Subject: compact horizontal wafer grinding machine

Hello,

Our customers are small chip and LED lines and university labs. They thin wafers a few at a time and can't justify a robot-loaded line. We need a horizontal wafer grinding machine, with wheel and wafer turning on level axes face to face, loaded by hand with one wafer at a time. We expect to build 40 a year.

It must take silicon, sapphire, quartz and ceramic up to 200 mm across. Smaller pieces arrive waxed to 200 mm carriers of up to 2.5 kg. We want eight silicon wafers an hour with 500 µm taken off each, flat within 3 µm and within 5 µm of the set thickness. Customers keep their own diamond cup wheels: 200 mm across, 25 mm high, bore 60 mm, four M6 screws on a 90 mm circle. The wheel should reach 1800 rpm and the work 900 rpm. Hands need 90 mm between the wheel and the empty work holder.

Closed, it must fit 1400 x 700 mm with everything that sticks out, and stay under 2.1 m with its guards open. Ready to run, it may weigh 900 kg. The site gives 380 V three-phase with neutral, up to 5 kW, and air at 6 bar, but no coolant supply. One person must be able to clear the sludge weekly without heavy lifting. Electrics follow IEC 60204-1, and nobody may reach a turning wheel.

Works cost should stay under 20,000 euros. Our builder is a general machine works with welding, machining and sheet-metal shops. Within reach are moulders, forges, extruders, several kinds of foundry, printing bureaus, platers, rubber firms and electronics assemblers.

Please send us a proposal.

Regards,
Product management

---

**What the wafer asks for**

Eight wafers an hour leave 7.5 minutes each. If loading, spark-out and waiting for the guard take 2.5 minutes, 500 µm must go in 5 minutes, or 100 µm/min. One hand-loaded chuck is enough. Flatness depends on a short, stiff path between wheel and wafer, and on keeping slurry away from guides and belts.

**Design decisions**

1. **Two moves, two heads.** The work head feeds along the axis and the wheel head swings across it. Stacking both slides under one head would need another rail and table, 60 mm in all. That would raise the axis from 180 to 240 mm above the ways. At 1400 N of feed thrust, the moment would grow from 252 to 336 N m.

2. **One iron bed closes the force.** Both slides sit on a GJL-300 casting, 1000 x 480 mm, with eight pockets under a 45 mm deck. A solid block 200 mm high would weigh 1.0 x 0.48 x 0.2 x 7200 = 690 kg. The pockets save about 380 kg, without which the machine would pass 900 kg. The stand carries only weight, so welded square tube is enough.

3. **Belts put the motors beside the spindles.** The wheel motor is 258 mm long. In line with its spindle, it would stretch the machine from 1250 to more than 1450 mm, over the limit. Spindles with built-in motors would be short, but the cost aim rules them out. Standard 1.5 and 0.75 kW foot motors drive through 80:112 pulleys. The wheel gets 2860 x 80/112 = 2040 rpm, the chuck 1400 x 80/112 = 1000 rpm. Wheel torque is 5.0 x 1.4 = 7 N m, or 7/0.098 = 71 N at the rim.

4. **Nose bearings locate, rear bearings float.** Each spindle runs in two pairs of 7008 angular contact bearings. The nose pair takes the thrust, and the rear pair lets the shaft grow. Both heads share the same nose cap, seal, slinger, 1:5 taper and nut.

5. **The rim crosses the wafer's centre.** The segments lie between radii of 96 and 100 mm, so the axes stand 98 mm apart at mid-swing. A 15 mm crank and a 150 mm link swing the wheel head ±15 mm at 28 cycles a minute. The gearmotor gives 6.5/0.015 = 433 N at mid-stroke. A second servo axis could do this, but costs more and needs its own end stops.

6. **Loading room sets the feed.** Wheel and bare chuck stand 101 mm apart when retracted. The 105 mm stroke leaves 4 mm to follow the wear of 5 mm segments. A ball screw of 5 mm lead and a 1.27 N m servo push with 1.27 x 2π/0.005 x 0.9 = 1400 N.

7. **Contact replaces a thickness gauge.** The controller counts removal from the point where wheel torque rises, afresh at each wafer. This takes out earlier wheel wear and warm-up and saves an in-process gauge, but the incoming thickness must be known.

8. **Vacuum holds the work.** A 194 mm porous alumina plate at 60 kPa below atmosphere gives 0.0296 x 60,000 = 1.77 kN. At a friction of 0.2 it holds 355 N, against 71 N of grinding drag and 25 N of carrier. Clamps would stand in the wheel's way. A 200.5 mm step lets fingers centre the wafer. The machine grinds the plate true in place.

9. **Alignment without shims.** Three M16 x 1 jacks push up the work head's tilt plate and four M8 screws pull it down, so the threads have no play. Two end screws set the yaw.

10. **A narrow wet room between dry ones.** One enclosure over both heads would put rails and belts in slurry. Instead, a stainless room 168 mm wide surrounds wheel and chuck. The chuck retracts into a drum with a bellows behind it. On the wheel side, a 196 mm shield slides on a wiper around the slot. It still covers the lip by 6 mm at the worse end of the swing, and a gutter catches what passes.

11. **The hood stays shut until the wheel stops.** A spring-locked bolt holds it and frees it 30 s after the drives lose torque. Free run-down is estimated at 21 s, still to be tested. Two 8 N m friction hinges give 16 N m when new, against an estimated 12.6 N m of hood weight; their maker must state tolerance and wear. The polycarbonate window lies inside, so a fragment presses it onto its seat.

12. **The tank comes to the person.** It holds about 23 L up to its weir and draws 400 mm forward on slides rated at 70 kg a pair. With 30 L in it, its mass is estimated at 49 kg. At 7 L/min, 1.5 kW warms the water by 1500/(0.117 x 4190) = 3 K at each pass. That heat stays in the tank. At full load, 1500 x 5/7.5 = 1000 W would warm 23 L by 1000 x 3600/(23 x 4190) = 37 K an hour before losses. A chiller must carry this off; its size, place and price have to be worked out.

**Making 40 a year**

- Bed: full-mould iron casting. Each has its own foam pattern, so the pockets need no draft. It is stress relieved, its seats are milled and its ways ground.
- Spindle housings: sand cast round a core, with 2° of draft, then bored and ground.
- Tables: iron, milled all round and ground on both faces.
- Shafts: 42CrMo4, turned, nickel plated, ground and balanced.
- Wet room, hood and tank: 304 sheet, laser cut, folded or rolled, and TIG welded. Folds have an inner radius equal to the sheet thickness.
- Skins, covers and doors: DC01 sheet, cut, folded or rolled, and powder coated. Press tools would not pay.
- Bought: motors, drives, bearings, rails, ball screw, belts, bellows, pump, filter, valves, locks, hinges, slides and controls.

**Putting it together**

1. Weld the stand; fit feet, floors and bed.
2. Fit rails, feed screw, servo, stops and swing drive.
3. Bolt down the wet room, then both tables.
4. Build the spindles on the bench and slide them in from the ends; fit the wheel.
5. Fit motors, guard backs, pulleys with their belts, and guards; then the rotary union.
6. Fit the dresser, an air cylinder that feeds a stone against the wheel; then electrics, air panel and tank, with the wires and hoses between them.
7. Fit hood, skins, covers, cabinets and doors; connect controls, mains and air, and test for leaks.
8. Grind the chuck in place, grind test wafers and correct tilt and yaw.

**Check against the brief**

- Work up to 200 mm, carriers of 2.5 kg: met; 355 N of grip against 96 N. Grinding sapphire, quartz and ceramic is to be tested.
- Eight wafers an hour: to be tested.
- Flat within 3 µm: to be tested.
- Thickness within 5 µm: to be tested; it depends on the measured incoming thickness and on wheel wear during the cut, which nothing corrects. If tests miss 5 µm, a gauge must be added.
- Customers' wheels: met; 60 mm pilot, four M6 on 90 mm.
- Speeds: met by ratio; 2040 and 1000 rpm against 1800 and 900.
- Loading room: met, 101 mm against 90.
- Closed size: to be checked once the chiller and a mist extractor, neither of them in the model, have their places; without them, about 1250 mm with the keys in the door and 635 mm from hood grip to mist outlet. Only 150 mm of length and 65 mm of depth remain.
- Height: met; about 1855 mm with the hood fully open, against 2100.
- Mass: met without chiller and mist extractor; 760 kg dry, 790 kg with 30 L of water. This leaves 110 kg for both, to be checked once they are chosen.
- Power: met without chiller and mist extractor; 1.5 + 0.75 + 0.4 + 0.09 + 0.03 + 0.12 = 2.9 kW of rated output, or 3.9 kW drawn at 75% efficiency with everything at full load. This leaves 1.1 kW for both, whose draw is still open.
- Site supplies: met for 380 V with neutral and 6 bar air; its own coolant circuit is not met without the chiller. With it, the water's temperature over a shift is to be tested.
- Sludge: not yet shown; the tank slides out and is not lifted, but its lid and pump are. Their mass, and room for 8 x 15.7 x 2.33 = 293 g of dry silicon an hour, have to be worked out.
- IEC 60204-1 and access to the wheel: to be tested, including the run-down time.
- Works cost: not costed; parts, shop hours, chiller and mist extractor must be priced before release. Belts, standard motors, the crank, foam patterns and the missing gauge serve it.

Trade-offs: the rim crosses the wafer's centre only near mid-swing. Between crossings the feed gains 100/56 = 1.8 µm, which spark-out must take off; a proud centre calls for a slower last feed. One degree on a front jack moves it 2.8 µm over a base of 116 mm, or 2.4 µm over the wafer's radius, so tilt needs a patient hand or, if 3 µm cannot be held, finer jacks. Bare wafers too small to cover the porous plate leak vacuum. The 30 s unlocking delay comes with every load. A belt goes on and off together with its pulleys, and the work belt's guard comes off only after the rotary union.

**Warm water and mist**

The chiller and the mist extractor are not yet in the model that follows. They hold up its release.

design.py (build123d, millimetres) builds the pieces and their assembly, and ends with product, the parts list, where each made piece names the folder of its shop programs. Its other words: bodies: what moves as one, the first standing still; joins: how the copies of a body hold; joints: a tree, each at 0 in the pose drawn; stops: copies that meet at the end of a range; loops: pins that close a linkage; couples: gears, screws, belts and cables; springs: their two ends; order: each copy with the way it comes from, and how far; show: about six seconds of the product at work; along: threaded on before the wire is fixed; in_place: wound, tied or threaded where it sits; yearly: how many are made in a year; spec: the ratings, loads, sizes and flows of such a product; turn: leaves its place by turning; drives: what moves each axis; tools: tool points with their payload; unit: two parts of one bought reducer or screw; harnesses: wires and cables with their ends, holds and runs, cut to length; tolerances: datums, sizes and fits that matter, by piece. Part 1 of 9:

FILE: design.py
"""Horizontal wafer grinder: a swinging wheel head on the left, a feeding work head on the right, a wet chamber between."""
import math

from build123d import *


# Stock
GUARD_T = 1.21
SHEET = 1.9  # painted steel
INOX = 1.9  # stainless
PAN = 2.66  # mounting plates, thick enough to tap
PLATE = 3.04
RING_T = 6.35
HEAVY_T = 19.05
GASKET = 1.5
FOAM = 2  # squeezed to a gasket's thickness

# Body
END_X = 600
BODY_X = 515
FRONT, BACK = -275, 275
SKIRT_Z, SEAM_Z, TOP_Z = 145, 895, 1305
BROW_H = 310  # from the crease to the top
BROW_LEAN, BROW_KNEE, BROW_RUN = 6, 54, 178
BROW_R, CROWN_R = 390, 140
FLANGE = 20
SKIN_RETURN = 66
SIDE_Y, SIDE_Z0, SIDE_TOP = 250, 165, 1287
SIDE_RIM = 14  # inner frame of a side cabinet
SKIN_BOLT_Y = 222
SKIN_BOLTS = [(y, z) for y in (-SKIN_BOLT_Y, SKIN_BOLT_Y) for z in (270, 430, 550)]
CHEEK_BOLTS = [(-SKIN_BOLT_Y, 925), (SKIN_BOLT_Y, 925), (100, 1259)]
TAB_XS, TAB_BOLT_Z = (-470, -320, -40, 210, 460), 910
FAN_X, VENT_X, FAN_Z, FAN_CUT = 420, -395, 1190, 124
BAY_FAN_AT, BAY_FAN_W, BAY_FAN_T, BAY_FAN_BORE, BAY_FAN_EAR = (-4, 800), 60, 25, 57, 4
BAY_FAN_HOLES = [(u, v) for v in (-25, 25) for u in (-25, 25)]
GRILLE_SLOT, GRILLE_PITCH, BAY_INTAKE_ZS = 6, 9, (220, 290)

# Doors
DOOR_GAP = 2
HATCH_W, HATCH_Z0, HATCH_Z1, HATCH_DEEP = 562, 228, 793, 12
PANEL_TAB_DEEP, PANEL_TIP, PANEL_LIFT = 40, 17.5, 600  # tipped so far, its weight keeps the tabs behind the sill
LATCH_X, LATCH_Z, LATCH_W, LATCH_H, LATCH_PIVOT = 143, 733, 88, 28, 28
LATCH_GRIP = HATCH_DEEP + SHEET + 0.5
DOOR_RIM, FRAME_X = 28, END_X - SHEET - GASKET  # behind a side door
STIFFENER_YS, STIFFENER_Z, STIFFENER_L = (-100, 180), 610, 810
KNUCKLE, DOOR_HINGE_ZS, DOOR_SWING = 6, (340, 1020), 180
DOOR_PIN_X, DOOR_PIN_Y, SIDE_BACK = END_X - SHEET - KNUCKLE, SIDE_Y - KNUCKLE, SIDE_Y - 2 * KNUCKLE
LOCK_Y, LOCK_Z, LOCK_L = -206, 853, 20.2
KEEPER_L, KEEPER_RAMP, KEEPER_LAND, KEEPER_LUG = 80, 3, 10, 6
KEY_EYE, KEY_RING = 33, 22
ISOLATOR_Z, INLET_ZS = 620, (716, 240)  # mains gland and air inlet
DOOR_SWITCH_Y, DOOR_SWITCH_Z, DOOR_SWITCH_X = -205, 760, 574
CODED_SWITCH_T, CODED_MAGNET_T, CODED_EAR, CODED_HOLES = 13, 8, 3, [(-11, 0), (11, 0)]

# Control pod
POD_X, POD_W, POD_H, POD_LEAN = 190, 392, 250, 25
POD_Y, POD_Z = FRONT + 3, 1070
PANEL_W, PANEL_H = 366, 234
PANEL_BOLTS = [(x, y) for x in (-175, 175) for y in (-108, 108)]
SCREEN_AT, SCREEN_CUT = (-55, 15), (197, 141)
SCREEN_W, SCREEN_H, SCREEN_UP = 128, 98, 5
SCREEN_DEPTH = 36
CLIPS, CLIP_SCREW_V = [Rot(0, 0, turn) * Pos(u, (SCREEN_CUT[1] - 1) / 2, -PLATE) for turn in (0, 180) for u in (-60, 60)], 6
BUTTON_X, BUTTON_YS = 117, (73, 14, -45)

# Hood and wet chamber
HOOD_X, CHAMBER_W, HOOD_W = -187, 168, 162
HOOD_FRONT, HOOD_TOP, HOOD_LEAN, HOOD_R = FRONT - 18, 1335, 10, 45
HOOD_LIP_Z, HOOD_SWING = 1069, 95
HINGE_Y, HINGE_UP, HINGE_XS = 192, 6, (-48, 48)
HINGE_HOLES = (36, 36)
CHAMBER_BACK, BACK_T = 302, 2.66  # the back is a gauge heavier, for the hinges
WET_BACK = 110
SUMP_Z, DRAIN_Y, DRAIN_D, DRAIN_WALL, DRAIN_END_Z = 886, -110, 38.1, 1.5, 540  # the strainer lifts out under the pipe's end
WALL_BOLT_YS, WALL_FOOT = (-170, 170), 24
PORT_Z, PORT_OD, PORT_ID, PORT_PCD, PORT_H = 1205, 130, 92, 113, 6
WINDOW_T, WINDOW_HOLE, WINDOW_BUSH_HOLE, PORT_WASHER_T = 5, 5, 9, 0.8
GRIP_D = 19.05
ARM_D, ARM_L, ARM_REST, KNOB_D, KNOB_H = 4, 98, 13, 14, 9  # window wiper; at rest it rises to the left
ARM_R, ARM_DEPTH, ARM_SWEEP, BLADE_FROM, BLADE_D, BLADE_PRESS, BLADE_GRIP = 6, 21, 42, 12, 7, 0.3, 0.2
BUSH_D, BUSH_L, BUSH_HEX, BUSH_HEAD, BUSH_THREAD_L, KNOB_GRIP, KNOB_SCREW_AT, WAVE_GAP = 8, 20, 12.7, 3, 8, 6.5, 3.5, 0.6
DRUM_D, DRUM_MOUTH, DRUM_PCD, DRUM_END_X = 236, 211, 223, -5
WIPER_W, WIPER_WALL, WIPER_BEAD, WIPER_PRESS = 10, 1.5, 5, 0.3  # its lip stands 10 high when free, 3 more than it sits
GUTTER_L, GUTTER_W, GUTTER_H, GUTTER_Z, GUTTER_DRAIN = 140, 17, 14, 962, (30, 6)
SILL_GAP, SILL_FOAM = 3, 4.5
HOOD_LOCK_AT, HOOD_LOCK_W, HOOD_LOCK_L, HOOD_LOCK_HOLES = (-190, 1125), 32, 90, [(0, -27), (0, 27)]  # near the hood's lip
BOLT_D, BOLT_OUT, BOLT_STROKE, BOLT_HOLE, ACTUATOR_HOLES = 10, 11, 10, 12, [(0, -16), (0, 16)]
STAY_Y, STAY_ZS, STAY_W, STAY_PLAY = 0, (1318, 1245), 20, 0.2  # pins on the hood and on the left wall
STAY_PIN_D, STAY_PIN_L, STAY_SHOULDER, STAY_HEX = 8, 10, 3.5, 15.875
MIST_X, MIST_Z, MIST_D, MIST_PROUD, BAFFLE_W, BAFFLE_GAP = -170, 1205, 50.8, 35, 64, 22
TOWER_GLAND_AT = (250, 1275)
NOZZLE_X, NOZZLE_Z, NOZZLE_D, NOZZLE_WALL = -232, 1226, 12.7, 1.5
NOZZLE_TAIL, NOZZLE_REACH, NOZZLE_TIP, NOZZLE_BEND, NOZZLE_R, NOZZLE_ROLL = 30, 135, 25, 50, 32, 20
TOWER_Y, TOWER_D, TOWER_POLE, TOWER_BASE, TOWER_TIER, TOWER_CAP = 268, 56, 66, 154, 63, 18
TOWER_SEAM, TOWER_RIM = 103, 5

# Stand
TUBE, RAIL_TUBE, TUBE_WALL = 76.2, 50.8, 6.35
TUBE_R = 1.5 * TUBE_WALL
LEG_X, LEG_Y = 475, 235
FOOT_PLATE_Z = 165
LOW_RAIL_Z = 185
FLOOR_X, FLOOR_Z, BAY_BOLT_YS = 432, LOW_RAIL_Z + RAIL_TUBE, (-150, 150)
FLOOR_BOLTS = [(x, y) for x in (-360, 360) for y in (-LEG_Y, LEG_Y)]
CORNER, CORNER_BOLT, CORNER_T = 140, 65, 18  # faced after welding
PAN_X, PAN_Y, PAN_Z0, PAN_Z1 = 392, 192, 242, 598
PAN_BOLTS = [(y, z) for y in (-LEG_Y, LEG_Y) for z in (300, 520)]
SPLASH_Z0, SPLASH_BOLTS = PAN_Z1 - 16, [(u, PAN_Z1 - 7) for u in (-164, -30, 130)]
SPLASH_NOTCH_W, SPLASH_NOTCH_DEEP = 7, 10
GROMMET_SPOTS, GROMMET_HOLE, GROMMET_LIP = [(90, 635), (-60, 654)], 30, 2

# Bed
BED_X, BED_Y, BED_Z0, BED_TOP = 500, 240, 670, 875
BED_WALL, BED_DECK, BED_RIB = 30, 45, 25
BED_FOOT, BED_FOOT_X, BED_FOOT_Y, BED_FOOT_T, BED_FOOT_PROUD = (110, 90), 435, 185, 32, 5
LIFT_D, LIFT_XS, LIFT_Z = 50, (-310, 310), 770
LEDGE = 3.5  # datum edges, against which rails, blocks and bearings are pushed
PAD_Z, SCREW_PAD_Z, WAY_Z = 880, 890, 920
LEG_Z0, LEG_Z1 = FOOT_PLATE_Z + HEAVY_T, BED_Z0 - CORNER_T
TOP_RAIL_Z, BED_UNDER = LEG_Z1 - RAIL_TUBE / 2, BED_Z0 + BED_FOOT_PROUD
LOGIC_X, LOGIC_Z = BED_X + 3, 772
LOGIC_BOLTS = [(u, v) for u in (-178, 178) for v in (-80, 80)]

# Slides
WAY_L, WAY_W, WAY_PITCH, WAY_H = 400, 34, 60, 30
GUIDE_W, BLOCK_W, BLOCK_L, NIPPLE_Z = 20, 44, 77.5, 24  # profile rail size 20
WAY_HOLES = [WAY_PITCH * k for k in range(-3, 4)]
BLOCK_HOLES = [(u, v) for u in (-18, 18) for v in (-16, 16)]
TABLE_T = 30
TABLE_Z = WAY_Z + WAY_H
TABLE_TOP = TABLE_Z + TABLE_T
FEED, FEED_WAY_X, FEED_WAY_YS, FEED_BLOCK_XS = 105, 128, (-70, 170), (75, 255)
FEED_TABLE = (31, 300, -120, 260)
SWING, SWING_WAY_Y, SWING_WAY_XS, SWING_BLOCK_YS = 15, 15, (-470, -320), (-115, 145)
SWING_TABLE = (-505, -292, -200, 235)
FEED_DATUM_Y, SWING_DATUM_X = FEED_WAY_YS[0] - BLOCK_W / 2, SWING_WAY_XS[0] - BLOCK_W / 2
SCREW_Y, SCREW_Z, SCREW_X, SCREW_L, LEAD = 30, SCREW_PAD_Z + 28, 310, 230, 5
NUT_X, NUT_D, NUT_BRACKET_L, NUT_PORT = 270, 36, 40, 22.5
NUT_HOLES = [(23.5 * math.cos(math.radians(a)), 23.5 * math.sin(math.radians(a))) for a in (0, 45, 135, 180, 225, 315)]
NUT_BRACKET_BOLTS = [(x, y) for x in (-30, -10) for y in (-37, 37)]
FIXED_HOLES = [(u, s) for u in (-27, 27) for s in (-8, -23)]
SUPPORT_W = 70
SERVO_X, SERVO_PILOT, SERVO_PCD = SCREW_X + 103, 50, 70
SERVO_BRACKET_W, SERVO_WALL, SERVO_FOOT_L, SERVO_FOOT_T, SERVO_ROOT = 88, 14, 54, 8, 2.3
SERVO_FOOT_BOLTS = [(x, y) for x in (-44, -26) for y in (-34, 34)]
BUFFER_Y, BUFFER_D, BUFFER_L, OVERTRAVEL = 39, 16, 16, 1
STOP_BOLT_YS = (8, 34)
SWITCH_Y, SWITCH_Z, DOG_X = -140, TABLE_Z + TABLE_T / 2, 200
DOG_L, SWITCH_SLOT = 24, 6
SWITCH_XS, SWITCH_GAP, PROXIMITY_L = (0, -28, -FEED - OVERTRAVEL / 2 - DOG_L / 2), 1.2, 55  # the dog's edge reaches the last one midway between the stroke's end and the buffer
CRANK_X, CRANK_Y, LINK_L, LINK_Z = -395, 120, 150, 910
SWING_PIN_Y = CRANK_Y - math.sqrt(LINK_L**2 - SWING**2)
GEAR_PLATE_T, GEAR_PCD = 9.53, 94
GEAR_PLATE_YS = (-61, 61)
GEAR_PLATE_BOLTS = [(x, y) for x in (-40, 40) for y in GEAR_PLATE_YS]
CRANK_D, CRANK_T, CRANK_BORE, SWING_PIN_D = 56, 16, 10, 16
PIN_PRESS, PIN_SEAT_D = 0.03, 12.01  # both pins are ground; seats k5
LINK_W, LINK_T, LINK_SEAT, LINK_SEAT_T, LINK_BORE = 40, 11, 27.99, 8, 24  # bearings 6001, seats N7
SWING_SWITCH_Y, SWING_SWITCH_Z = -70, 934
SWITCH_FOOT, FEED_SWITCH_FEET, SWING_SWITCH_FEET = -22, (-50, -85), (-20, 20)

# Spindles; s runs along a spindle toward its nose, from the housing's front face
AXIS_Z, WORK_Y, OFFSET = 1100, -20, 98
WHEEL_Y = WORK_Y - OFFSET
WHEEL_FACE_X, CHUCK_FACE_X = -216, -115
WHEEL_D, WHEEL_T, WHEEL_PCD = 200, 25, 90
CHUCK_D, CHUCK_T, CHUCK_PCD = 208, 34, 180  # wafer chuck 200
POROUS_D, POROUS_T = 194, 6
LAND_D, LAND_H = 200.5, 3  # the fingers centre the wafer on this step; nothing may stand proud in the wheel's way
WAFER_D, WAFER_T = 200, 0.725  # wafer 200
JOURNAL, BEARING_OD, BEARING_B = 40, 68, 15  # 7008
SEAT_D, SEAT_L, CORE_D = JOURNAL + 0.01, 2 * BEARING_B + 10, 58  # journals k5
FINE, RELIEF_W, RELIEF_DEEP, UNDERCUT_W, UNDERCUT_D, LOCK_THREAD_L = 1.5, 3, 1.15, 2, JOURNAL - 1, 15
CENTRE_D = 9  # centre holes, 60 degrees
SPACER_D, SPACER_BORE = 48, JOURNAL + 0.05
COLLAR_D, COLLAR_S, TAPER_S0, TAPER_S1, TAPER = 50, -4, 21, 45, 1 / 5
FLANGE_S0, FLANGE_S, PILOT_D, PILOT_S, NOSE_THREAD, NOSE_S = 23, 40, 60, 48, 30, 58
NOSE_PAIR_S = COLLAR_S - BEARING_B
NOSE_SEAT, REAR_SEAT = BEARING_B - NOSE_PAIR_S, 2 * BEARING_B + 3
DRIVE_PIN_D, DRIVE_PIN_S, DRIVE_PIN_R, DRIVE_SLOT_W, DRIVE_SLOT_R, DRIVE_SLOT_DEEP = 4, 27.5, 12, 4.2, 23, 7.5
NOSE_NUT_D, NOSE_NUT_FLATS = 50, 46
O_GROOVE_ID, O_GROOVE_OD, O_GROOVE_DEEP = 70, 76.8, 1.9  # O-ring 70 x 2.5
CHUCK_RINGS, CHUCK_GROOVE, CHUCK_GROOVE_DEEP, CHUCK_RECESS = (88, 66, 44, 22), 4.76, 2, 20
QUILL_D, CAP_PCD, CAP_T, CAP_NIP, REAR_CAP_T, SEAL_OD = 104, 86, 16, 0.7, 22, 72  # the nip takes up the rings' width tolerance, ISO 492
SLINGER_D, SHIELD_D, CAP_GASKET = 112, 196, 3
REBATE_D, REBATE_S = 96, PLATE + 0.85 * CAP_GASKET  # in a nose cap's back, for the splash shield or the bellows flange and a gasket
BELLOWS_D, BELLOWS_NECK, BELLOWS_BORE, BELLOWS_FOLDS, BELLOWS_PCD = 150, 118, 108, 5, 136
SLINGER_HUB, SLINGER_LIP = SEAL_OD - 2, QUILL_D + 2
SLOT_H = SLINGER_D + 10
WHEEL_HEAD_L, WORK_HEAD_L = 205, 296
WHEEL_HEAD_X = WHEEL_FACE_X - WHEEL_T - FLANGE_S
WORK_HEAD_X = CHUCK_FACE_X + CHUCK_T + FLANGE_S
HEAD_FOOT_W, HEAD_FOOT_T, HEAD_FOOT_END, HEAD_WAIST, HEAD_BLEND, SPOT_D, DRAFT = 148, 20, 16, 44, 14, 16, 2
HEAD_END_BLEND, HEAD_END_ARC = 4, 45
WHEEL_HEAD_BOLTS, WHEEL_HEAD_DOWELS = [(u, s) for u in (-62, 62) for s in (-20, -102, -184)], [(-62, -61), (62, -143)]
WORK_HEAD_BOLTS, WORK_HEAD_DOWELS = [(u, s) for u in (-62, 62) for s in (-172, -224, -276)], [(-62, -198), (62, -250)]
DOWEL_D, DOWEL_SEAT, DOWEL_POSITION = 8, 7.99, 0.025  # seats N7
TILT_X, TILT_L, TILT_W, TILT_T, TILT_GAP = 184, 148, 202, 20, 3
ADJUSTER_D, ADJUSTER_L, ADJUSTER_HEX, ADJUSTER_THREAD_L, BALL_WASHER_H = 16, 54, 19.05, 27, 5.6
TILT_POINTS = [(-58, -87), (58, -87), (0, 87)]
TILT_CLAMPS, TILT_CLAMP_HOLE = [(x, y) for y in (-87, 87) for x in (-32, 32)], 10  # these screws pull the plate down on its jacks
YAW_YS, YAW_GAP, YAW_SCREW_L = (-82, 82), 28, 50  # two screws push on the plate's end, and turn it about z
TILT_TOP = TABLE_TOP + TILT_GAP + TILT_T
NECK_D, TAIL_D, VACUUM_BORE, G14, G14_PITCH, G14_DEEP = 37.5, 32, 8, 13.16, 1.337, 17  # G1/4
KEY_W, KEY_L, KEY_DEEP, KEY_PLAY, KEY_ROOF = 10, 28, 5, 0.02, 0.3  # DIN 6885 10 x 8, hubs H9
UNION_PORT_S, UNION_PIPE_D, UNION_PIPE_L = 42, 14, 84

# Belt drives
SMALL_PULLEY, LARGE_PULLEY, PULLEY_W, GROOVE_AT, PULLEY_GAP = 80, 112, 35, 8, 5
GROOVE_ANGLES, BELT_ANGLE = {SMALL_PULLEY: 34, LARGE_PULLEY: 38}, 36  # ISO 4183; the belt's flanks settle into each groove
SET_SCREW_AT, HUB_WALL, BORE_PLAY = 25, 14, 0.02  # bores G7 on the motors' shafts
WHEEL_BELT, WORK_BELT = 762, 710  # SPZ datum lengths
WHEEL_MOTOR_X, WORK_MOTOR_X, MOTOR_PLATE_T, SINK_D, SUNK = -540, 290, 12.7, 17.9, 0.3
IEC_90S = dict(h=90, a=140, b=100, c=56, foot=11, d=24, e=50, key=8, ga=27, ac=174, lb=258, ad=134, entry=1)  # entry: the cable comes from the fan end (1) or from the shaft end (-1)
IEC_80 = dict(h=80, a=125, b=100, c=50, foot=10, d=19, e=40, key=6, ga=21.5, ac=156, lb=237, ad=124, entry=-1)
LID_HOLES = [(u, v) for u in (-46, 46) for v in (-46, 46)]
WHEEL_PLATE_SLOTS = [(u, s) for u in (-99, 99) for s in (-90, -140)]
WORK_PLATE_SLOTS = [(u, s) for u in (-69, 69) for s in (-20, -180)]
PLATE_RIM, PLATE_SLOT_W, PLATE_SLOT_L, PLATE_SHIFT = 15, 9, 12, 2  # 4 to slacken and 8 to take up; a belt goes on and off with its pulleys
JACK_XS, JACK_L, JACK_T, JACK_GAP, JACK_BOLT_US, JACK_SCREW_L = (-482, 280), 36, 14, 4, (-12, 12), 30
WHEEL_TAIL_S = WHEEL_MOTOR_X - PULLEY_GAP - WHEEL_HEAD_X
WORK_TAIL_S = WORK_HEAD_X - WORK_MOTOR_X - PULLEY_GAP
UNION_X = WORK_MOTOR_X + PULLEY_GAP + PULLEY_W

# Guards; depths and feet are for the wheel's belt and the work's
GUARD_LARGE, GUARD_SMALL, GUARD_DEPTHS, GUARD_POST_GAPS = 132, 108, (50, 40), (75, 60)
GUARD_LEG_W, GUARD_FEET, GUARD_TOE, GUARD_BOLT_US = 120, (48, 17), 9, (-50, 50)
CRANK_GUARD_W, CRANK_GUARD_H, CRANK_GUARD_YS = 100, 36, (-112, 48, 72)  # front, back and toe
LINK_GATE_W, LINK_GATE_GAP = 54, 3

# Dresser; s runs toward the wheel from the dry face of the chamber's right wall
DRESSER_ANGLE = 30  # ahead of the wheel's lowest point, where the swing sweeps the rim over the whole stone
DRESSER_STROKE, DRESSER_GAP = 40, 25  # the air feeds the stone against the wheel for a set time; the last 15 follow the wear of both
STONE_D, STONE_L, SHANK_D, SHANK_L = 16, 32, 6, 20  # the shank draws out within the gap to the wheel
RAM_D, RAM_L, RAM_SCREW_AT, RAM_TAP_L, TOMMY_D, TOMMY_AT = 15.875, 124, 10, 18, 5, 26
RAM_GUIDE_D, RAM_GUIDE_L, RAM_GUIDE_BORE, RAM_FLANGE_D, RAM_FLANGE_T, RAM_SEAL_D, RAM_SEAL_T = 32, 48, 16, 62, 10, 24, 5
RAM_SEAL_MOUTH, RAM_SEAL_AT = 22.5, RAM_GUIDE_L - RAM_SEAL_T - 1.5
DRESSER_W, DRESSER_PCD, DRESSER_DROP = 64, 48, 40
PISTON_D, BARREL_D, CYLINDER_D, CYLINDER_CAP, CYLINDER_L, CYLINDER_NOSE, CYLINDER_NOSE_L = 12, 13.3, 20, 12, 45 + DRESSER_STROKE, 16, 17  # ISO 6432
ROD_D, ROD_OUT, ROD_THREAD_L, ROD_ENGAGED = 6, 38, 16, 11
REED_W, REED_H = 8, 15
SPOOL_L, SPOOL_W, SPOOL_T, SPOOL_COIL, SPOOL_HOLES = 60, 27, 18, 38, [(-8, -9), (8, -9)]

# Coolant
TANK_L, TANK_W, TANK_H, WEIR_H = 500, 400, 180, 120
TRAY_L, TRAY_W, TRAY_H, TRAY_Z = 760, 436, 14, FLOOR_Z + SHEET  # lies between the pans and the runners' feet
SLIDE_L, SLIDE_H, SLIDE_T, SLIDE_WALL, SLIDE_BOLT_YS = 400, 50, 12.7, 1.5, (-170, 0, 170)  # full extension, in two stages
TANK_PAD_W, TANK_PAD_T = 30, 7.94
SLIDE_X = TANK_L / 2 + TANK_PAD_T
RUNNER_X, RUNNER_FOOT, RUNNER_TOE = SLIDE_X + SLIDE_T, 28, 34
RUNNER_BOLTS = [(side * (RUNNER_X + RUNNER_TOE - 12), y) for side in (1, -1) for y in (-LEG_Y, LEG_Y)]
TANK_Z = TRAY_Z + TRAY_H + 3
SLIDE_Z = TANK_Z + 45
TANK_DRAINS, DRAIN_SOCKET_D, DRAIN_SOCKET_L = [(-110, 19), (110, 19)], 27, 15  # one on each side of the weir
HANDLE_X, HANDLE_Z, HANDLE_L, HANDLE_OUT, HANDLE_D, HANDLE_R = 170, 110, 120, 45, 9.525, 20
LEVEL_AT, LEVEL_HOLES = (60, 95), [(0, -38), (0, 38)]
PUMP_AT, PUMP_PCD = (150, 60), 115
FILTER_X, FILTER_W, FLOW_SWITCH_L, VALVE_L, WATER_BORE = 310, 84, 60, 44, 10

# Fittings: thread, pitch, thread length, hexagon, and the tube or cable that they hold
WATER_HOSE = 16
AIR_FITTING, WATER_FITTING = (9.73, 0.907, 6, 13, 6), (20.96, 1.814, 9, 24, WATER_HOSE)  # G1/8, G1/2
GLANDS = {"Sensor gland": (12, 1.5, 8, 15, 4.4), "Small gland": (12, 1.5, 8, 15, 6), "Servo gland": (16, 1.5, 8, 19, 7), "Motor gland": (16, 1.5, 8, 19, 8.6),
          "Large gland": (25, 1.5, 9, 29, WATER_HOSE)}
MAINS_GLAND = (20, 1.5, 10, 24, 10.8)
GLAND_H, PUSH_IN_H, ELBOW_H, ELBOW_ARM = 22, 20, 16, 21
FITTING_BORES = {AIR_FITTING: 4, WATER_FITTING: WATER_BORE}

# Pressure gauge
GAUGE_D, GAUGE_DEPTH, GAUGE_BEZEL, GAUGE_NECK, GAUGE_FLATS, GAUGE_THREAD_L = 39, 26, 6, 8, 14, 8
DIAL_D, DIAL_Z, GAUGE_REST = 34, 29, 135  # the pointer rests this far anticlockwise from the top

# Drive pan and logic plate; u across, v up and w out from their faces
SUPPLY_U, INVERTER_US, RISER_U, SERVO_DRIVE_U, DRIVE_V = -164, (-86, 26), 110, 162, 515
INVERTER, INVERTER_HOLES = (105, 118, 158), [(u, v) for u in (-46.5, 46.5) for v in (-65.5, 65.5)]  # width, height and depth of the case
INVERTER_V, SINK_DEPTH, SINK_FAN, INVERTER_IN, INVERTER_OUT = 523, 55, 40, (-20, 72), (20, 140)  # terminals at u, w
UNIT_PLATE_T, DRIVE_PITCH, SUPPLY_OUT_W, BUS_W, INVERTER_BUS_US, SERVO_BUS_US = 3, 7.5, 114, 138, (20, -20), (9, -9)
SERVO_PLUG_US, SERVO_PLUG_W, RAIL_PLUG_W, STARTER_OUT_W, COIL_W, CONTACTOR_PITCH = (-10, 10), 130, 90, 64, 78, 9
SAFETY_PLUG_W, INVERTER_STO_US = 86, (-40, 40)
ISOLATOR_W, ISOLATOR_DEPTH, ISOLATOR_PITCH, ISOLATOR_ENTRIES = 48, 50, 9, (45, 36)  # upper and lower wire entries, behind the sheet
RJ45 = (11.9, 6.9, 13)  # IEC 60603-7
SERVO_DRIVE, SERVO_DRIVE_HOLES, SERVO_IN_U = (40, 130, 150), [(0, -71), (0, 71)], -8
SUPPLY, SUPPLY_HOLES = (40, 120, 120), [(0, -66), (0, 66)]
POWER_RAIL_U, POWER_RAIL_V, POWER_RAIL_L, LOGIC_RAIL_U, LOGIC_RAIL_L = -15, 336, 340, 90, 208
END_STOP, CONTACTOR = (9.5, 45, 20, 20), (45, 58, 88, 60)  # width, height, depth, depth at the terminals
SAFETY_RELAY, STARTER, TERMINALS = (22.5, 100, 122, 114), (22.5, 90, 122, 114), (104, 56, 48, 34)
BREAKER_1, BREAKER_3 = (17.8, 85, 75.5, 51.5), (53.4, 85, 75.5, 51.5)
PLC, PLC_MODULE = (110, 100, 66, 58), (45, 100, 66, 58)
POWER_ROW = [END_STOP, SAFETY_RELAY, CONTACTOR, STARTER, STARTER, TERMINALS, BREAKER_1, BREAKER_3, END_STOP]
LOGIC_ROW = [END_STOP, PLC, PLC_MODULE, END_STOP]
DUCT_VS, DUCT_L, DUCT_W, DUCT_H, DUCT_WALL, DUCT_PITCH, DUCT_BOLT_US = (256, 417), 340, 30, 50, 1.5, 12.5, (-150, 0, 150)
WIRE_W, TERMINAL_PITCH = 24, 5.2  # terminals and the wires in the ducts lie this far from the pan
X1_WAYS = "3L1 3L2 3L3 PE 3L1 3L2 3L3 PE 3L3 3L2 3L1 N PE N PE N PE PE PE PE".split()  # each way has one net, above and below
X1_GROUPS = {"X1 wheel": (0, 4, 1), "X1 work": (4, 8, 1), "X1 neutral": (10, 17, 1), "X1 starters": (0, 8, -1), "X1 in": (8, 11, -1), "X1 earth": (17, 20, -1)}  # from, to, side
LOGIC_W, LOGIC_H, LOGIC_TAB_U, LOGIC_TAB_W, LOGIC_TAB_V = 400, 184, -62, 106, 200
BOARD_U, BOARD_W, BOARD_H, BOARD_T = -112, 170, 110, 1.6
BOARD_HOLES = [(u, v) for u in (-80, 0, 80) for v in (-38, 38)]
SAFETY_NETS, SAFETY_OUTPUTS, STO_NETS = "+24G 0V S11 S12 S21 S22 A3 B3 SAFE OPEN UNLOCK +24E", "COIL S34 STO1 STO2 0V", "STO1 STO2 0V"
BOARD_PLUGS = {  # place along the edge, lower (-1) or upper edge (1), nets from pin 1 on
    "J1": (-78, -1, "+24V 0V"),
    "J2": (-44, -1, f"{SAFETY_NETS} RESET 0V"),
    "J3": (2, -1, "+24E 0V PUMP PUMP_OK +24E 0V SWING SWING_OK"),
    "J4": (52, -1, "+24S 0V SWING_HOME +24S 0V VACUUM_OK VACUUM 0V RELEASE 0V +24S FLOW_OK A2 A3 B2 B3"),
    "J5": (-70, 1, "A1 A2 B1 B2 +24F 0V"),
    "J6": (-30.5, 1, "+24S 0V FEED_HOME +24S 0V FEED_CLEAR +24S 0V FEED_END +24S DRESSER_BACK DRESS 0V"),
    "J7": (15, 1, "A3 S12 B3 S22 UNLOCK 0V GREEN RED 0V"),
    "J8": (58.5, 1, "+24C 0V +24S START +24S STOP S11 A1 S21 B1 +24F 0V"),
}
PLC_INPUTS = "FEED_HOME FEED_CLEAR FEED_END START STOP SAFE PUMP_OK SWING_OK SWING_HOME VACUUM_OK FLOW_OK DRESSER_BACK".split()
PLC_OUTPUTS = "GREEN RED RESET OPEN PUMP SWING VACUUM RELEASE DRESS".split()
GUARDED_OUTPUTS = "PUMP SWING DRESS".split()  # their common is +24E
RIBBON_U, RIBBON_NETS = 70, ["+24C", "+24C", "+24E", *PLC_INPUTS, *PLC_OUTPUTS, "0V", "0V"]

# Air pan: place on the pan; width, height and depth; the sides that have ports
AIR_UNITS = {"regulator": ((-115, 500), (42, 40, 46), "left right"), "vacuum valve": ((15, 500), (40, 26, 36), "left right"),
             "release valve": ((15, 420), (40, 26, 36), "left right"), "ejector": ((130, 500), (44, 20, 34), "left down"),
             "switch": ((130, 420), (30, 30, 56), "left up down"), "trap": ((30, 335), (46, 32, 48), "left right")}
REDUCER_D, REDUCER_L = 15, 34
AIR_HOLES, AIR_PORT_W, COIL_H, COIL_LEAD = [(-30, 0), (30, 0)], 24, 42, (0, 32, 35)

# Ways of the cables and hoses
POWER_LINE_Y, SIGNAL_LINE_Y, AIR_LINE_Y, COOLANT_LINE_Y, PUMP_HOSE_Y, DECK_LINE_Y = 70, -60, -160, 176, -115, -218
RIB_X, END_WALL_X = (2 * BED_X - 2 * BED_WALL + BED_RIB) / 4, BED_X - BED_WALL / 2 - 6
STRIP_W, STRIP_END = 20, RIB_X + 100
STRIP_XS = [STRIP_END, *[k * RIB_X / 2 for k in range(2, -3, -1)], -STRIP_END]  # every other saddle lies under a rib
STRIP_YS = {"power": POWER_LINE_Y, "signal": SIGNAL_LINE_Y, "air": AIR_LINE_Y}
STRIP_SADDLES = {f"{line} {k}": (x, y) for line, y in STRIP_YS.items() for k, x in enumerate(STRIP_XS) if line != "air" or abs(x) < STRIP_END}
RIB_SADDLES = {"left wall": (-END_WALL_X, SIGNAL_LINE_Y), "right wall": (END_WALL_X, SIGNAL_LINE_Y), "coolant": (0, COOLANT_LINE_Y), "flow": (RIB_X, 0),
               "pump hose": (RIB_X, PUMP_HOSE_Y)}
SADDLE_TURNS = {"coolant": 90, "flow": 180}
DECK_SADDLES = {f"deck {k}": (x, DECK_LINE_Y) for k, x in enumerate((470, 365, 260, 155, 100, 0), 1)}
PAN_SADDLES = {"riser": (RISER_U, 570), "loom": (174, POWER_RAIL_V)}
LOGIC_SADDLES = {"tab": (-90, LOGIC_TAB_V - 26)}
LEVEL_SADDLES = {"fan 1": (-6, 78), "fan 2": (124, 78), "patch": (-38, 122)}  # on the logic plate, turned a quarter
AIR_SADDLES = {"valves 1": (70, 572), "valves 2": (70, 528), "trap 1": (-48, 450), "trap 2": (-48, 572), "branch": (-78, 572)}
ROOF_SPOTS = {**{f"roof {k + 1}": (430 - 105 * k, 0, 90) for k in range(3)}, "roof fan": (375, 90, 0)}  # x, y, turn
WALL_SPOTS = {f"wall {k}": spot for k, spot in enumerate([  # y, z, turn
    (-230, 955, 0), (-230, 1020, 0), (-152, 1120, 0), (-152, 1185, 0), *[(105 * k - 50, 1255, 90) for k in range(3)]], 1)}
LEG_MOUNT_Z, CONTROL_LINE_Y, SUPPLY_MOUNT_Z, BED_MOUNT_AT, BAND_MOUNT_AT = 372, -160, 480, (-130, 695), (537, 780)
HOSE_MOUNT_AT = (70, 520)
TIE_BAR_XS, TIE_BAR_Y, TIE_BAR_W, TIE_BAR_FOOT, TIE_BAR_L, TIE_BAR_SLOPE, TIE_NOTCHES = (350, 180), -22, 16, 36, 145, 45, (55, 135)
DECK_GLANDS = {"work": ("Motor gland", 388, 116), "servo": ("Servo gland", 418, 116), "encoder": ("Servo gland", 448, 116), "wheel": ("Motor gland", -140, 160),
               "swing switch": ("Sensor gland", -360, -185), "vacuum": ("Small gland", 320, -180), "dresser": ("Small gland", -47, -137),
               "coolant": ("Large gland", -205, 185)}
SADDLE_H, SADDLE_SCREW, SADDLE_FOOT = 7, 12, 3
BED_EARTH, STAND_EARTH_Z, CABINET_EARTH_ZS, DOOR_EARTH, EARTH_H, RING_TERMINAL_T, TOOTHED_T = (190, -50), 290, (508, 390), (140, 300), 6, 1, 0.7

RIGHT, LEFT, REAR, FORE, UP, DOWN = (1, 0, 0), (-1, 0, 0), (0, 1, 0), (0, -1, 0), (0, 0, 1), (0, 0, -1)
QUARTER = Rot(0, 0, 90)
CUT = Mode.SUBTRACT


def sin(degrees):
    return math.sin(math.radians(degrees))


def cos(degrees):
    return math.cos(math.radians(degrees))


def tan(degrees):
    return math.tan(math.radians(degrees))


def facing(x, y, z, way):
    """A place whose z axis points along way; where that is level, its y axis points up."""
    across = Vector(UP).cross(Vector(way))
    return Plane(origin=(x, y, z), x_dir=across if across.length else RIGHT, z_dir=way).location


def side_view(x=0, y0=0, z0=0):
    """A sketch plane in the machine's y and z, for a piece whose origin lies at y0, z0."""
    return Plane(origin=(x, -y0, -z0), x_dir=REAR, z_dir=RIGHT)


def circle_of(d, n, start=0):
    return [(d / 2 * cos(start + 360 * k / n), d / 2 * sin(start + 360 * k / n)) for k in range(n)]


def block(x0, x1, y0, y1, z0, z1, mode=Mode.ADD):
    with Locations((x0, y0, z0)):
        Box(x1 - x0, y1 - y0, z1 - z0, align=Align.MIN, mode=mode)


def boss(d, z0, z1, at=((0, 0),), mode=Mode.ADD):
    with Locations(*[(x, y, (z0 + z1) / 2) for x, y in at]):
        Cylinder(d / 2, abs(z1 - z0), mode=mode)


def bore(d, z0, z1, at=((0, 0),)):
    boss(d, z0, z1, at, CUT)


def drill(d, depth, mouths, out):
    """Holes into a face that looks along out."""
    with Locations(*[facing(*mouth, out) for mouth in mouths]):
        bore(d, 0, -depth)


def tap_ports(fitting, *mouths):
    with Locations(*mouths):
        bore(fitting[0], 0, -fitting[2] - 2)


def turned(profile, mode=Mode.ADD):
    """Revolves a closed profile of (diameter, z) about z."""
    revolve(Face(Wire.make_polygon([(d / 2, 0, z) for d, z in profile])), Axis.Z, mode=mode)


def hexagon(flats, z0, z1, mode=Mode.ADD):
    extrude(Face(Wire.make_polygon([(x, y, z0) for x, y in circle_of(flats / cos(30), 6)])), z1 - z0, dir=UP, mode=mode)


def grille(d, mouth, t):
    """Slots that fill a circle in a sheet, too narrow for a finger."""
    reach = (d - GRILLE_SLOT) / 2
    rows = int(2 * reach / GRILLE_PITCH) + 1
    with BuildSketch(Plane(mouth)) as slots:
        for v in [GRILLE_PITCH * (k - (rows - 1) / 2) for k in range(rows)]:
            with Locations((0, v)):
                SlotCenterToCenter(round(2 * math.sqrt(reach**2 - v**2)), GRILLE_SLOT)
    extrude(slots.sketch, -t, mode=CUT)


def run(path, t=0, shift=0):
    """Lines and arcs along corners (u, v) or (u, v, radius), shift to their left. In sheet of thickness t a plain corner is a bend of inner radius t."""
    points = [Vector(*corner[:2]) for corner in path]
    ways = [(b - a).normalized() for a, b in zip(points, points[1:])]
    aside = [Vector(-way.Y, way.X) * shift for way in ways]
    edges, last = [], points[0] + aside[0]
    for k, corner in enumerate(path[1:-1]):
        turn = math.atan2(ways[k].cross(ways[k + 1]).Z, ways[k].dot(ways[k + 1]))
        radius = corner[2] if len(corner) > 2 else 2 * t if turn > 0 else t
        reach = radius * math.tan(abs(turn) / 2)
        start, end = points[k + 1] - ways[k] * reach + aside[k], points[k + 1] + ways[k + 1] * reach + aside[k + 1]
        edges.append(Edge.make_line(last, start))
        if radius:
            edges.append(Edge.make_tangent_arc(start, ways[k], end))
        last = end
    return [*edges, Edge.make_line(last, points[-1] + aside[-1])]


def folded(path, t):
    """The section of a bent sheet that lies to the left of its path."""
    near, far = run(path, t), run(path, t, t)
    return Face(Wire([*near, Edge.make_line(near[-1] @ 1, far[-1] @ 1), *far[::-1], Edge.make_line(far[0] @ 0, near[0] @ 0)]))


def outline(path):
    """A closed flat shape; its first corner is sharp."""
    return Face(Wire(run([*path, path[0]])))


def brow(front, top):
    """The rolled front of the covers and cabinets, from the flat top down to the crease."""
    crease = top - BROW_H
    knee_y, knee_z = front + BROW_RUN * sin(BROW_LEAN), crease + BROW_RUN * cos(BROW_LEAN)
    return [(knee_y + (top - knee_z) * tan(BROW_KNEE), top, CROWN_R), (knee_y, knee_z, BROW_R), (front, crease)]


def hood_y(z):
    """The hood's leaning front at a height."""
    return HOOD_FRONT + (z - CREASE_Z) * tan(HOOD_LEAN)


def on_hood(z):
    return facing(HOOD_X, hood_y(z), z, HOOD_OUT)


def belt_centres(length):
    free = length - math.pi * (SMALL_PULLEY + LARGE_PULLEY) / 2
    return (free + math.sqrt(free**2 - 2 * (LARGE_PULLEY - SMALL_PULLEY) ** 2)) / 4


def motor_place(x, spindle_y, motor, belt, way):
    z = TABLE_TOP + MOTOR_PLATE_T + motor["h"]
    return facing(x, spindle_y + math.sqrt(belt_centres(belt) ** 2 - (AXIS_Z - z) ** 2), z, way)


def guard_posts(belt):
    return [(GUARD_POST_GAPS[0], 0), (round(belt_centres(belt)) - GUARD_POST_GAPS[1], 0)]


def motor_feet(motor):
    return [(u, s) for u in (-motor["a"] / 2, motor["a"] / 2) for s in (-motor["c"], -motor["c"] - motor["b"])]


def terminal_box(motor):
    """The middle of its rim; y points to the fan end."""
    return Plane(origin=(0, motor["ad"] - 8, -87), x_dir=RIGHT, z_dir=REAR).location


def motor_entry(motor):
    return terminal_box(motor) * facing(-20, 49 * motor["entry"], -18, (0, motor["entry"], 0))


def air_ports(name):
    """The mouths of an air unit's ports, by their sides."""
    spot, (wide, high, deep), sides = AIR_UNITS[name]
    ways = {"left": LEFT, "right": RIGHT, "up": REAR, "down": FORE}
    return {side: facing(ways[side][0] * wide / 2, ways[side][1] * high / 2, AIR_PORT_W, ways[side]) for side in sides.split()}


CREASE_Z = TOP_Z - BROW_H
CROWN = brow(FRONT, TOP_Z)[0]
BROW_FLAT = BROW_RUN - BROW_R * tan((BROW_KNEE - BROW_LEAN) / 2)
BROW_CENTRE = (FRONT + BROW_FLAT * sin(BROW_LEAN) + BROW_R * cos(BROW_LEAN), CREASE_Z + BROW_FLAT * cos(BROW_LEAN) - BROW_R * sin(BROW_LEAN))
CROWN_CENTRE = (CROWN[0] + CROWN_R * tan((90 - BROW_KNEE) / 2), TOP_Z - CROWN_R)
COVER_PATH = [(BACK, SEAM_Z), (BACK, TOP_Z), *brow(FRONT, TOP_Z), (FRONT, SEAM_Z)]
SIDE_PATH = [(SIDE_BACK, SIDE_Z0), (SIDE_BACK, SIDE_TOP), *brow(-SIDE_Y, SIDE_TOP), (-SIDE_Y, SIDE_Z0)]
BAND_W, BAND_X = FRAME_X - BODY_X - 2 * SHEET, (FRAME_X + BODY_X) / 2
WALL_X0, WALL_X1 = HOOD_X - CHAMBER_W / 2, HOOD_X + CHAMBER_W / 2
COVER_GAP = 1
POD_TOP = (POD_Y + POD_H * sin(POD_LEAN), POD_Z + POD_H * cos(POD_LEAN))
POD_PATH = [(CROWN_CENTRE[0] - math.sqrt(CROWN_R**2 - (POD_TOP[1] - SHEET - CROWN_CENTRE[1]) ** 2), POD_TOP[1]), POD_TOP, (POD_Y, POD_Z),
            (BROW_CENTRE[0] - math.sqrt(BROW_R**2 - (POD_Z - BROW_CENTRE[1]) ** 2), POD_Z)]
POD_OUT, POD_UP = (0, -cos(POD_LEAN), sin(POD_LEAN)), (0, sin(POD_LEAN), cos(POD_LEAN))
POD_FACE = facing(POD_X, (POD_Y + POD_TOP[0]) / 2, (POD_Z + POD_TOP[1]) / 2, POD_OUT)
HOOD_OUT = (0, -cos(HOOD_LEAN), sin(HOOD_LEAN))
HOOD_END, CAP_Y = HINGE_Y - 3, HINGE_Y + 3
SILL_Z = HOOD_LIP_Z - SILL_GAP
SHELF_Z = 1275
HINGE_BOLT_XS = [x + u for x in HINGE_XS for u in (-HINGE_HOLES[0] / 2, HINGE_HOLES[0] / 2)]
HOOD_BOLT_Y, CAP_BOLT_Y = HINGE_Y - HINGE_HOLES[1] / 2, HINGE_Y + HINGE_HOLES[1] / 2
DRUM_RING_X = DRUM_END_X - GASKET - RING_T
STAY_OPEN = Vector(STAY_Y - HINGE_Y, STAY_ZS[0] - HOOD_TOP - HINGE_UP).rotate(Axis.Z, -HOOD_SWING) + (HINGE_Y, HOOD_TOP + HINGE_UP)
STAY_REACH = (STAY_OPEN - (STAY_Y, STAY_ZS[1])).length
PORT_PIVOT, *PORT_BOLTS = circle_of(PORT_PCD, 4)
WINDOW_IN = -INOX - GASKET - WINDOW_T
KNOB_SEAT = PORT_H + BUSH_HEAD + WAVE_GAP
BELLOWS_HOLES = circle_of(BELLOWS_PCD, 6, 30)
DRESSER_Y, DRESSER_Z, DRESSER_HOLES = WHEEL_Y - OFFSET * sin(DRESSER_ANGLE), AXIS_Z - OFFSET * cos(DRESSER_ANGLE), circle_of(DRESSER_PCD, 4, 45)
RAM_GUIDE_S, RAM_S = -RING_T - GASKET - RAM_FLANGE_T, WALL_X1 - WHEEL_FACE_X - DRESSER_GAP - STONE_L - RAM_L
YOKE_L = RAM_GUIDE_S - RAM_S + ROD_OUT - ROD_ENGAGED

WHEEL_HEAD = facing(WHEEL_HEAD_X, WHEEL_Y, AXIS_Z, RIGHT)
WORK_HEAD = facing(WORK_HEAD_X, WORK_Y, AXIS_Z, LEFT)
WHEEL_MOTOR = motor_place(WHEEL_MOTOR_X, WHEEL_Y, IEC_90S, WHEEL_BELT, LEFT)
WORK_MOTOR = motor_place(WORK_MOTOR_X, WORK_Y, IEC_80, WORK_BELT, RIGHT)
GUARD_BACKS = [facing(WHEEL_MOTOR_X - PAN, WHEEL_Y, AXIS_Z, LEFT), facing(WORK_MOTOR_X + PAN, WORK_Y, AXIS_Z, RIGHT)]
GUARD_TURNS = [Rot(0, 0, math.degrees(math.atan2(at.Y, at.X))) for at in ((back.inverse() * motor).position for back, motor in zip(GUARD_BACKS, (WHEEL_MOTOR, WORK_MOTOR)))]
FREE_X = SCREW_X - SCREW_L - 4.5
BLOCK_NIPPLE = facing(BLOCK_L / 2, 0, NIPPLE_Z, RIGHT)
NUT_NIPPLE = Rot(0, 0, NUT_PORT) * facing(29, 0, -5, RIGHT)
SERVO_SOCKETS = [facing(0, 39, z, REAR) for z in (-45, -73)]
UNION_PORT = facing(0, -UNION_PIPE_L, UNION_PORT_S, FORE)
PUMP_PORT = facing(70, 0, 30, RIGHT)
ELBOW_MOUTH = facing(PUSH_IN_H, 0, ELBOW_H, RIGHT)
FILTER_PORTS = [facing(way[0] * FILTER_W / 2, -5, 54, way) for way in (RIGHT, LEFT)]
GAUGE_PORT = Pos(0, 0, AIR_UNITS["regulator"][1][2])
INVERTER_BUS, SERVO_BUS = ([facing(u, size[1] / 2, BUS_W, REAR) for u in us] for size, us in ((INVERTER, INVERTER_BUS_US), (SERVO_DRIVE, SERVO_BUS_US)))
INVERTER_STO, SERVO_STO = [facing(u, INVERTER[1] / 2, BUS_W, REAR) for u in INVERTER_STO_US], Pos(0, 55, SERVO_DRIVE[2])
SAFETY_SOCKETS = [facing(0, SAFETY_RELAY[1] / 2, SAFETY_PLUG_W, REAR) * QUARTER, Pos(0, -8, SAFETY_RELAY[2]) * QUARTER]
PLC_SOCKET, MODULE_SOCKET = facing(-35, PLC[1] / 2, 35, REAR), facing(0, -PLC_MODULE[1] / 2, 30, FORE)
SCREEN_SOCKETS = [facing(u, -30, -SCREEN_DEPTH, DOWN) for u in (-10, 20)]  # supply, network
CYLINDER_PORTS = [facing(0, CYLINDER_D / 2, s, REAR) for s in (-CYLINDER_CAP / 2, CYLINDER_CAP / 2 - CYLINDER_L)]
THROTTLE_MOUTH = facing(22, 0, 9, RIGHT)
SPOOL_SEAT = Plane(origin=(0, -DRESSER_DROP, -YOKE_L / 2), x_dir=DOWN, z_dir=FORE).location
SPOOL_OUTLETS = [facing(u, SPOOL_W / 2, SPOOL_T / 2, REAR) for u in (-9.5, 9.5)]
SPOOL_SUPPLY, *SPOOL_EXHAUSTS = [facing(u, -SPOOL_W / 2, SPOOL_T / 2, FORE) for u in (0, -16, 16)]
STOP_XS = (NUT_X - NUT_BRACKET_L - FEED - OVERTRAVEL - BUFFER_L - 10, NUT_X + OVERTRAVEL + BUFFER_L + 10)

# Screw patterns that two pieces share, in plan
SUPPORT_BOLTS = [(SCREW_X - s, SCREW_Y + u) for u, s in FIXED_HOLES] + [(FREE_X, SCREW_Y + u) for u in (-27, 27)]
STOP_BOLTS = [(x, SCREW_Y + BUFFER_Y + y) for x in STOP_XS for y in STOP_BOLT_YS]
WALL_BOLTS = [(x, y) for x in (WALL_X0 - WALL_FOOT / 2, WALL_X1 + WALL_FOOT / 2) for y in WALL_BOLT_YS]
SERVO_BOLTS = [(SERVO_X + x, SCREW_Y + y) for x, y in SERVO_FOOT_BOLTS]
GEAR_BOLTS = [(CRANK_X + x, CRANK_Y + y) for x, y in GEAR_PLATE_BOLTS]
SWITCH_BOLTS = [(DOG_X + x, SWITCH_Y + SWITCH_FOOT) for x in FEED_SWITCH_FEET] + [(CRANK_X + x, SWING_SWITCH_Y + SWITCH_FOOT) for x in SWING_SWITCH_FEET]
FEED_BLOCK_BOLTS = [(x + u, y + v) for y in FEED_WAY_YS for x in FEED_BLOCK_XS for u, v in BLOCK_HOLES]
SWING_BLOCK_BOLTS = [(x + v, y + u) for x in SWING_WAY_XS for y in SWING_BLOCK_YS for u, v in BLOCK_HOLES]
TILT_JACKS, TILT_BOLTS = ([(TILT_X + x, WORK_Y + y) for x, y in spots] for spots in (TILT_POINTS, TILT_CLAMPS))
YAW_BLOCKS = [(TILT_X - TILT_L / 2 - YAW_GAP - JACK_T / 2, WORK_Y + y) for y in YAW_YS]
YAW_BOLTS = [(x, y + u) for x, y in YAW_BLOCKS for u in JACK_BOLT_US]
WHEEL_PLATE_BOLTS = [(WHEEL_MOTOR_X - s, WHEEL_MOTOR.position.Y + u) for u, s in WHEEL_PLATE_SLOTS]
WORK_PLATE_BOLTS = [(WORK_MOTOR_X + s, WORK_MOTOR.position.Y + u) for u, s in WORK_PLATE_SLOTS]
WHEEL_FOOT_BOLTS, WHEEL_FOOT_DOWELS = ([(WHEEL_HEAD_X + s, WHEEL_Y + u) for u, s in spots] for spots in (WHEEL_HEAD_BOLTS, WHEEL_HEAD_DOWELS))
WORK_FOOT_BOLTS, WORK_FOOT_DOWELS = ([(WORK_HEAD_X - s, WORK_Y - u) for u, s in spots] for spots in (WORK_HEAD_BOLTS, WORK_HEAD_DOWELS))
JACK_TIPS = [(x, min(y for _, y in bolts) - PLATE_RIM - PLATE_SHIFT) for x, bolts in zip(JACK_XS, (WHEEL_PLATE_BOLTS, WORK_PLATE_BOLTS))]
WHEEL_JACK_BOLTS, WORK_JACK_BOLTS = ([(x + u, y - JACK_GAP - JACK_T / 2) for u in JACK_BOLT_US] for x, y in JACK_TIPS)

WHEEL_GUARD_BOLTS, WORK_GUARD_BOLTS = ([tuple((back * Pos(u, 0, -foot)).position)[:2] for u in GUARD_BOLT_US] for back, foot in zip(GUARD_BACKS, GUARD_FEET))
RAIL_BOLTS = [(FEED_WAY_X + u, y) for y in FEED_WAY_YS for u in WAY_HOLES] + [(x, SWING_WAY_Y + u) for x in SWING_WAY_XS for u in WAY_HOLES]
BED_BOLTS = [(sx * (LEG_X - CORNER_BOLT), sy * (LEG_Y - CORNER_BOLT)) for sx in (-1, 1) for sy in (-1, 1)]

# The bed's machined pads: x, y, length, width, height, and the x or y of a datum edge on its left or front side
BED_PADS = [
    (FEED_WAY_X, FEED_WAY_YS[0], WAY_L, WAY_W, WAY_Z, None, FEED_WAY_YS[0] - GUIDE_W / 2),
    (FEED_WAY_X, FEED_WAY_YS[1], WAY_L, WAY_W, WAY_Z, None, None),
    (SWING_WAY_XS[0], SWING_WAY_Y, WAY_W, WAY_L, WAY_Z, SWING_WAY_XS[0] - GUIDE_W / 2, None),
    (SWING_WAY_XS[1], SWING_WAY_Y, WAY_W, WAY_L, WAY_Z, None, None),
    *[(x, SCREW_Y + 22, 68, 130, SCREW_PAD_Z, None, SCREW_Y - SUPPORT_W / 2) for x in (FREE_X + 14, SCREW_X + 2)],
    (SERVO_X - SERVO_FOOT_L / 2, SCREW_Y, 60, 104, PAD_Z, None, SCREW_Y - SERVO_BRACKET_W / 2),
    *[(x, 0, WALL_FOOT - 2, 400, PAD_Z, None, None) for x in (WALL_X0 - WALL_FOOT / 2, WALL_X1 + WALL_FOOT / 2)],
    (DOG_X - FEED / 2, SWITCH_Y - 18, FEED + 40, 44, PAD_Z, None, None),
    (CRANK_X, SWING_SWITCH_Y - 18, 76, 44, PAD_Z, None, None),
    *[(CRANK_X, CRANK_Y + y, 100, 22, PAD_Z, None, None) for y in GEAR_PLATE_YS],
    *[(*DECK_GLANDS[name][1:], long, 32, PAD_Z, None, None) for name, long in (("servo", 92), ("wheel", 32), ("swing switch", 26), ("vacuum", 32), ("dresser", 32), ("coolant", 36))],
]
BED_BOSSES = [(u, LOGIC_Z + v) for u, v in (*LOGIC_BOLTS, BED_EARTH)]
# Its tapped holes: thread, depth, the way that the face looks, and the mouths
BED_HOLES = [
    (12, BED_FOOT_T, DOWN, [(x, y, BED_Z0) for x, y in BED_BOLTS]),
    (5, 16, UP, [(x, y, WAY_Z) for x, y in RAIL_BOLTS]),
    (6, 18, UP, [(x, y, SCREW_PAD_Z) for x, y in SUPPORT_BOLTS + STOP_BOLTS]),
    (6, 18, UP, [(x, y, PAD_Z) for x, y in WALL_BOLTS + SERVO_BOLTS + GEAR_BOLTS + SWITCH_BOLTS]),
    (6, 18, RIGHT, [(LOGIC_X, y, z) for y, z in BED_BOSSES]),
    (4, 14, UP, [(x, y, BED_TOP) for x, y in DECK_SADDLES.values()]),
    (4, 14, DOWN, [(x, y, BED_UNDER) for x, y in RIB_SADDLES.values()] + [(x, y, BED_UNDER) for y in STRIP_YS.values() for x in STRIP_XS[1::2]]),
]

# Screw patterns on the mounting plates
DRIVE_BOLTS = [*[(x + u, INVERTER_V + v) for x in INVERTER_US for u, v in INVERTER_HOLES],
               *[(x + u, DRIVE_V + v) for x, holes in ((SERVO_DRIVE_U, SERVO_DRIVE_HOLES), (SUPPLY_U, SUPPLY_HOLES)) for u, v in holes]]
POWER_RAIL_BOLTS = [(POWER_RAIL_U + k * (POWER_RAIL_L / 2 - 10), POWER_RAIL_V) for k in (-1, 1)]
LOGIC_RAIL_BOLTS = [(LOGIC_RAIL_U + k * (LOGIC_RAIL_L / 2 - 10), 0) for k in (-1, 1)]
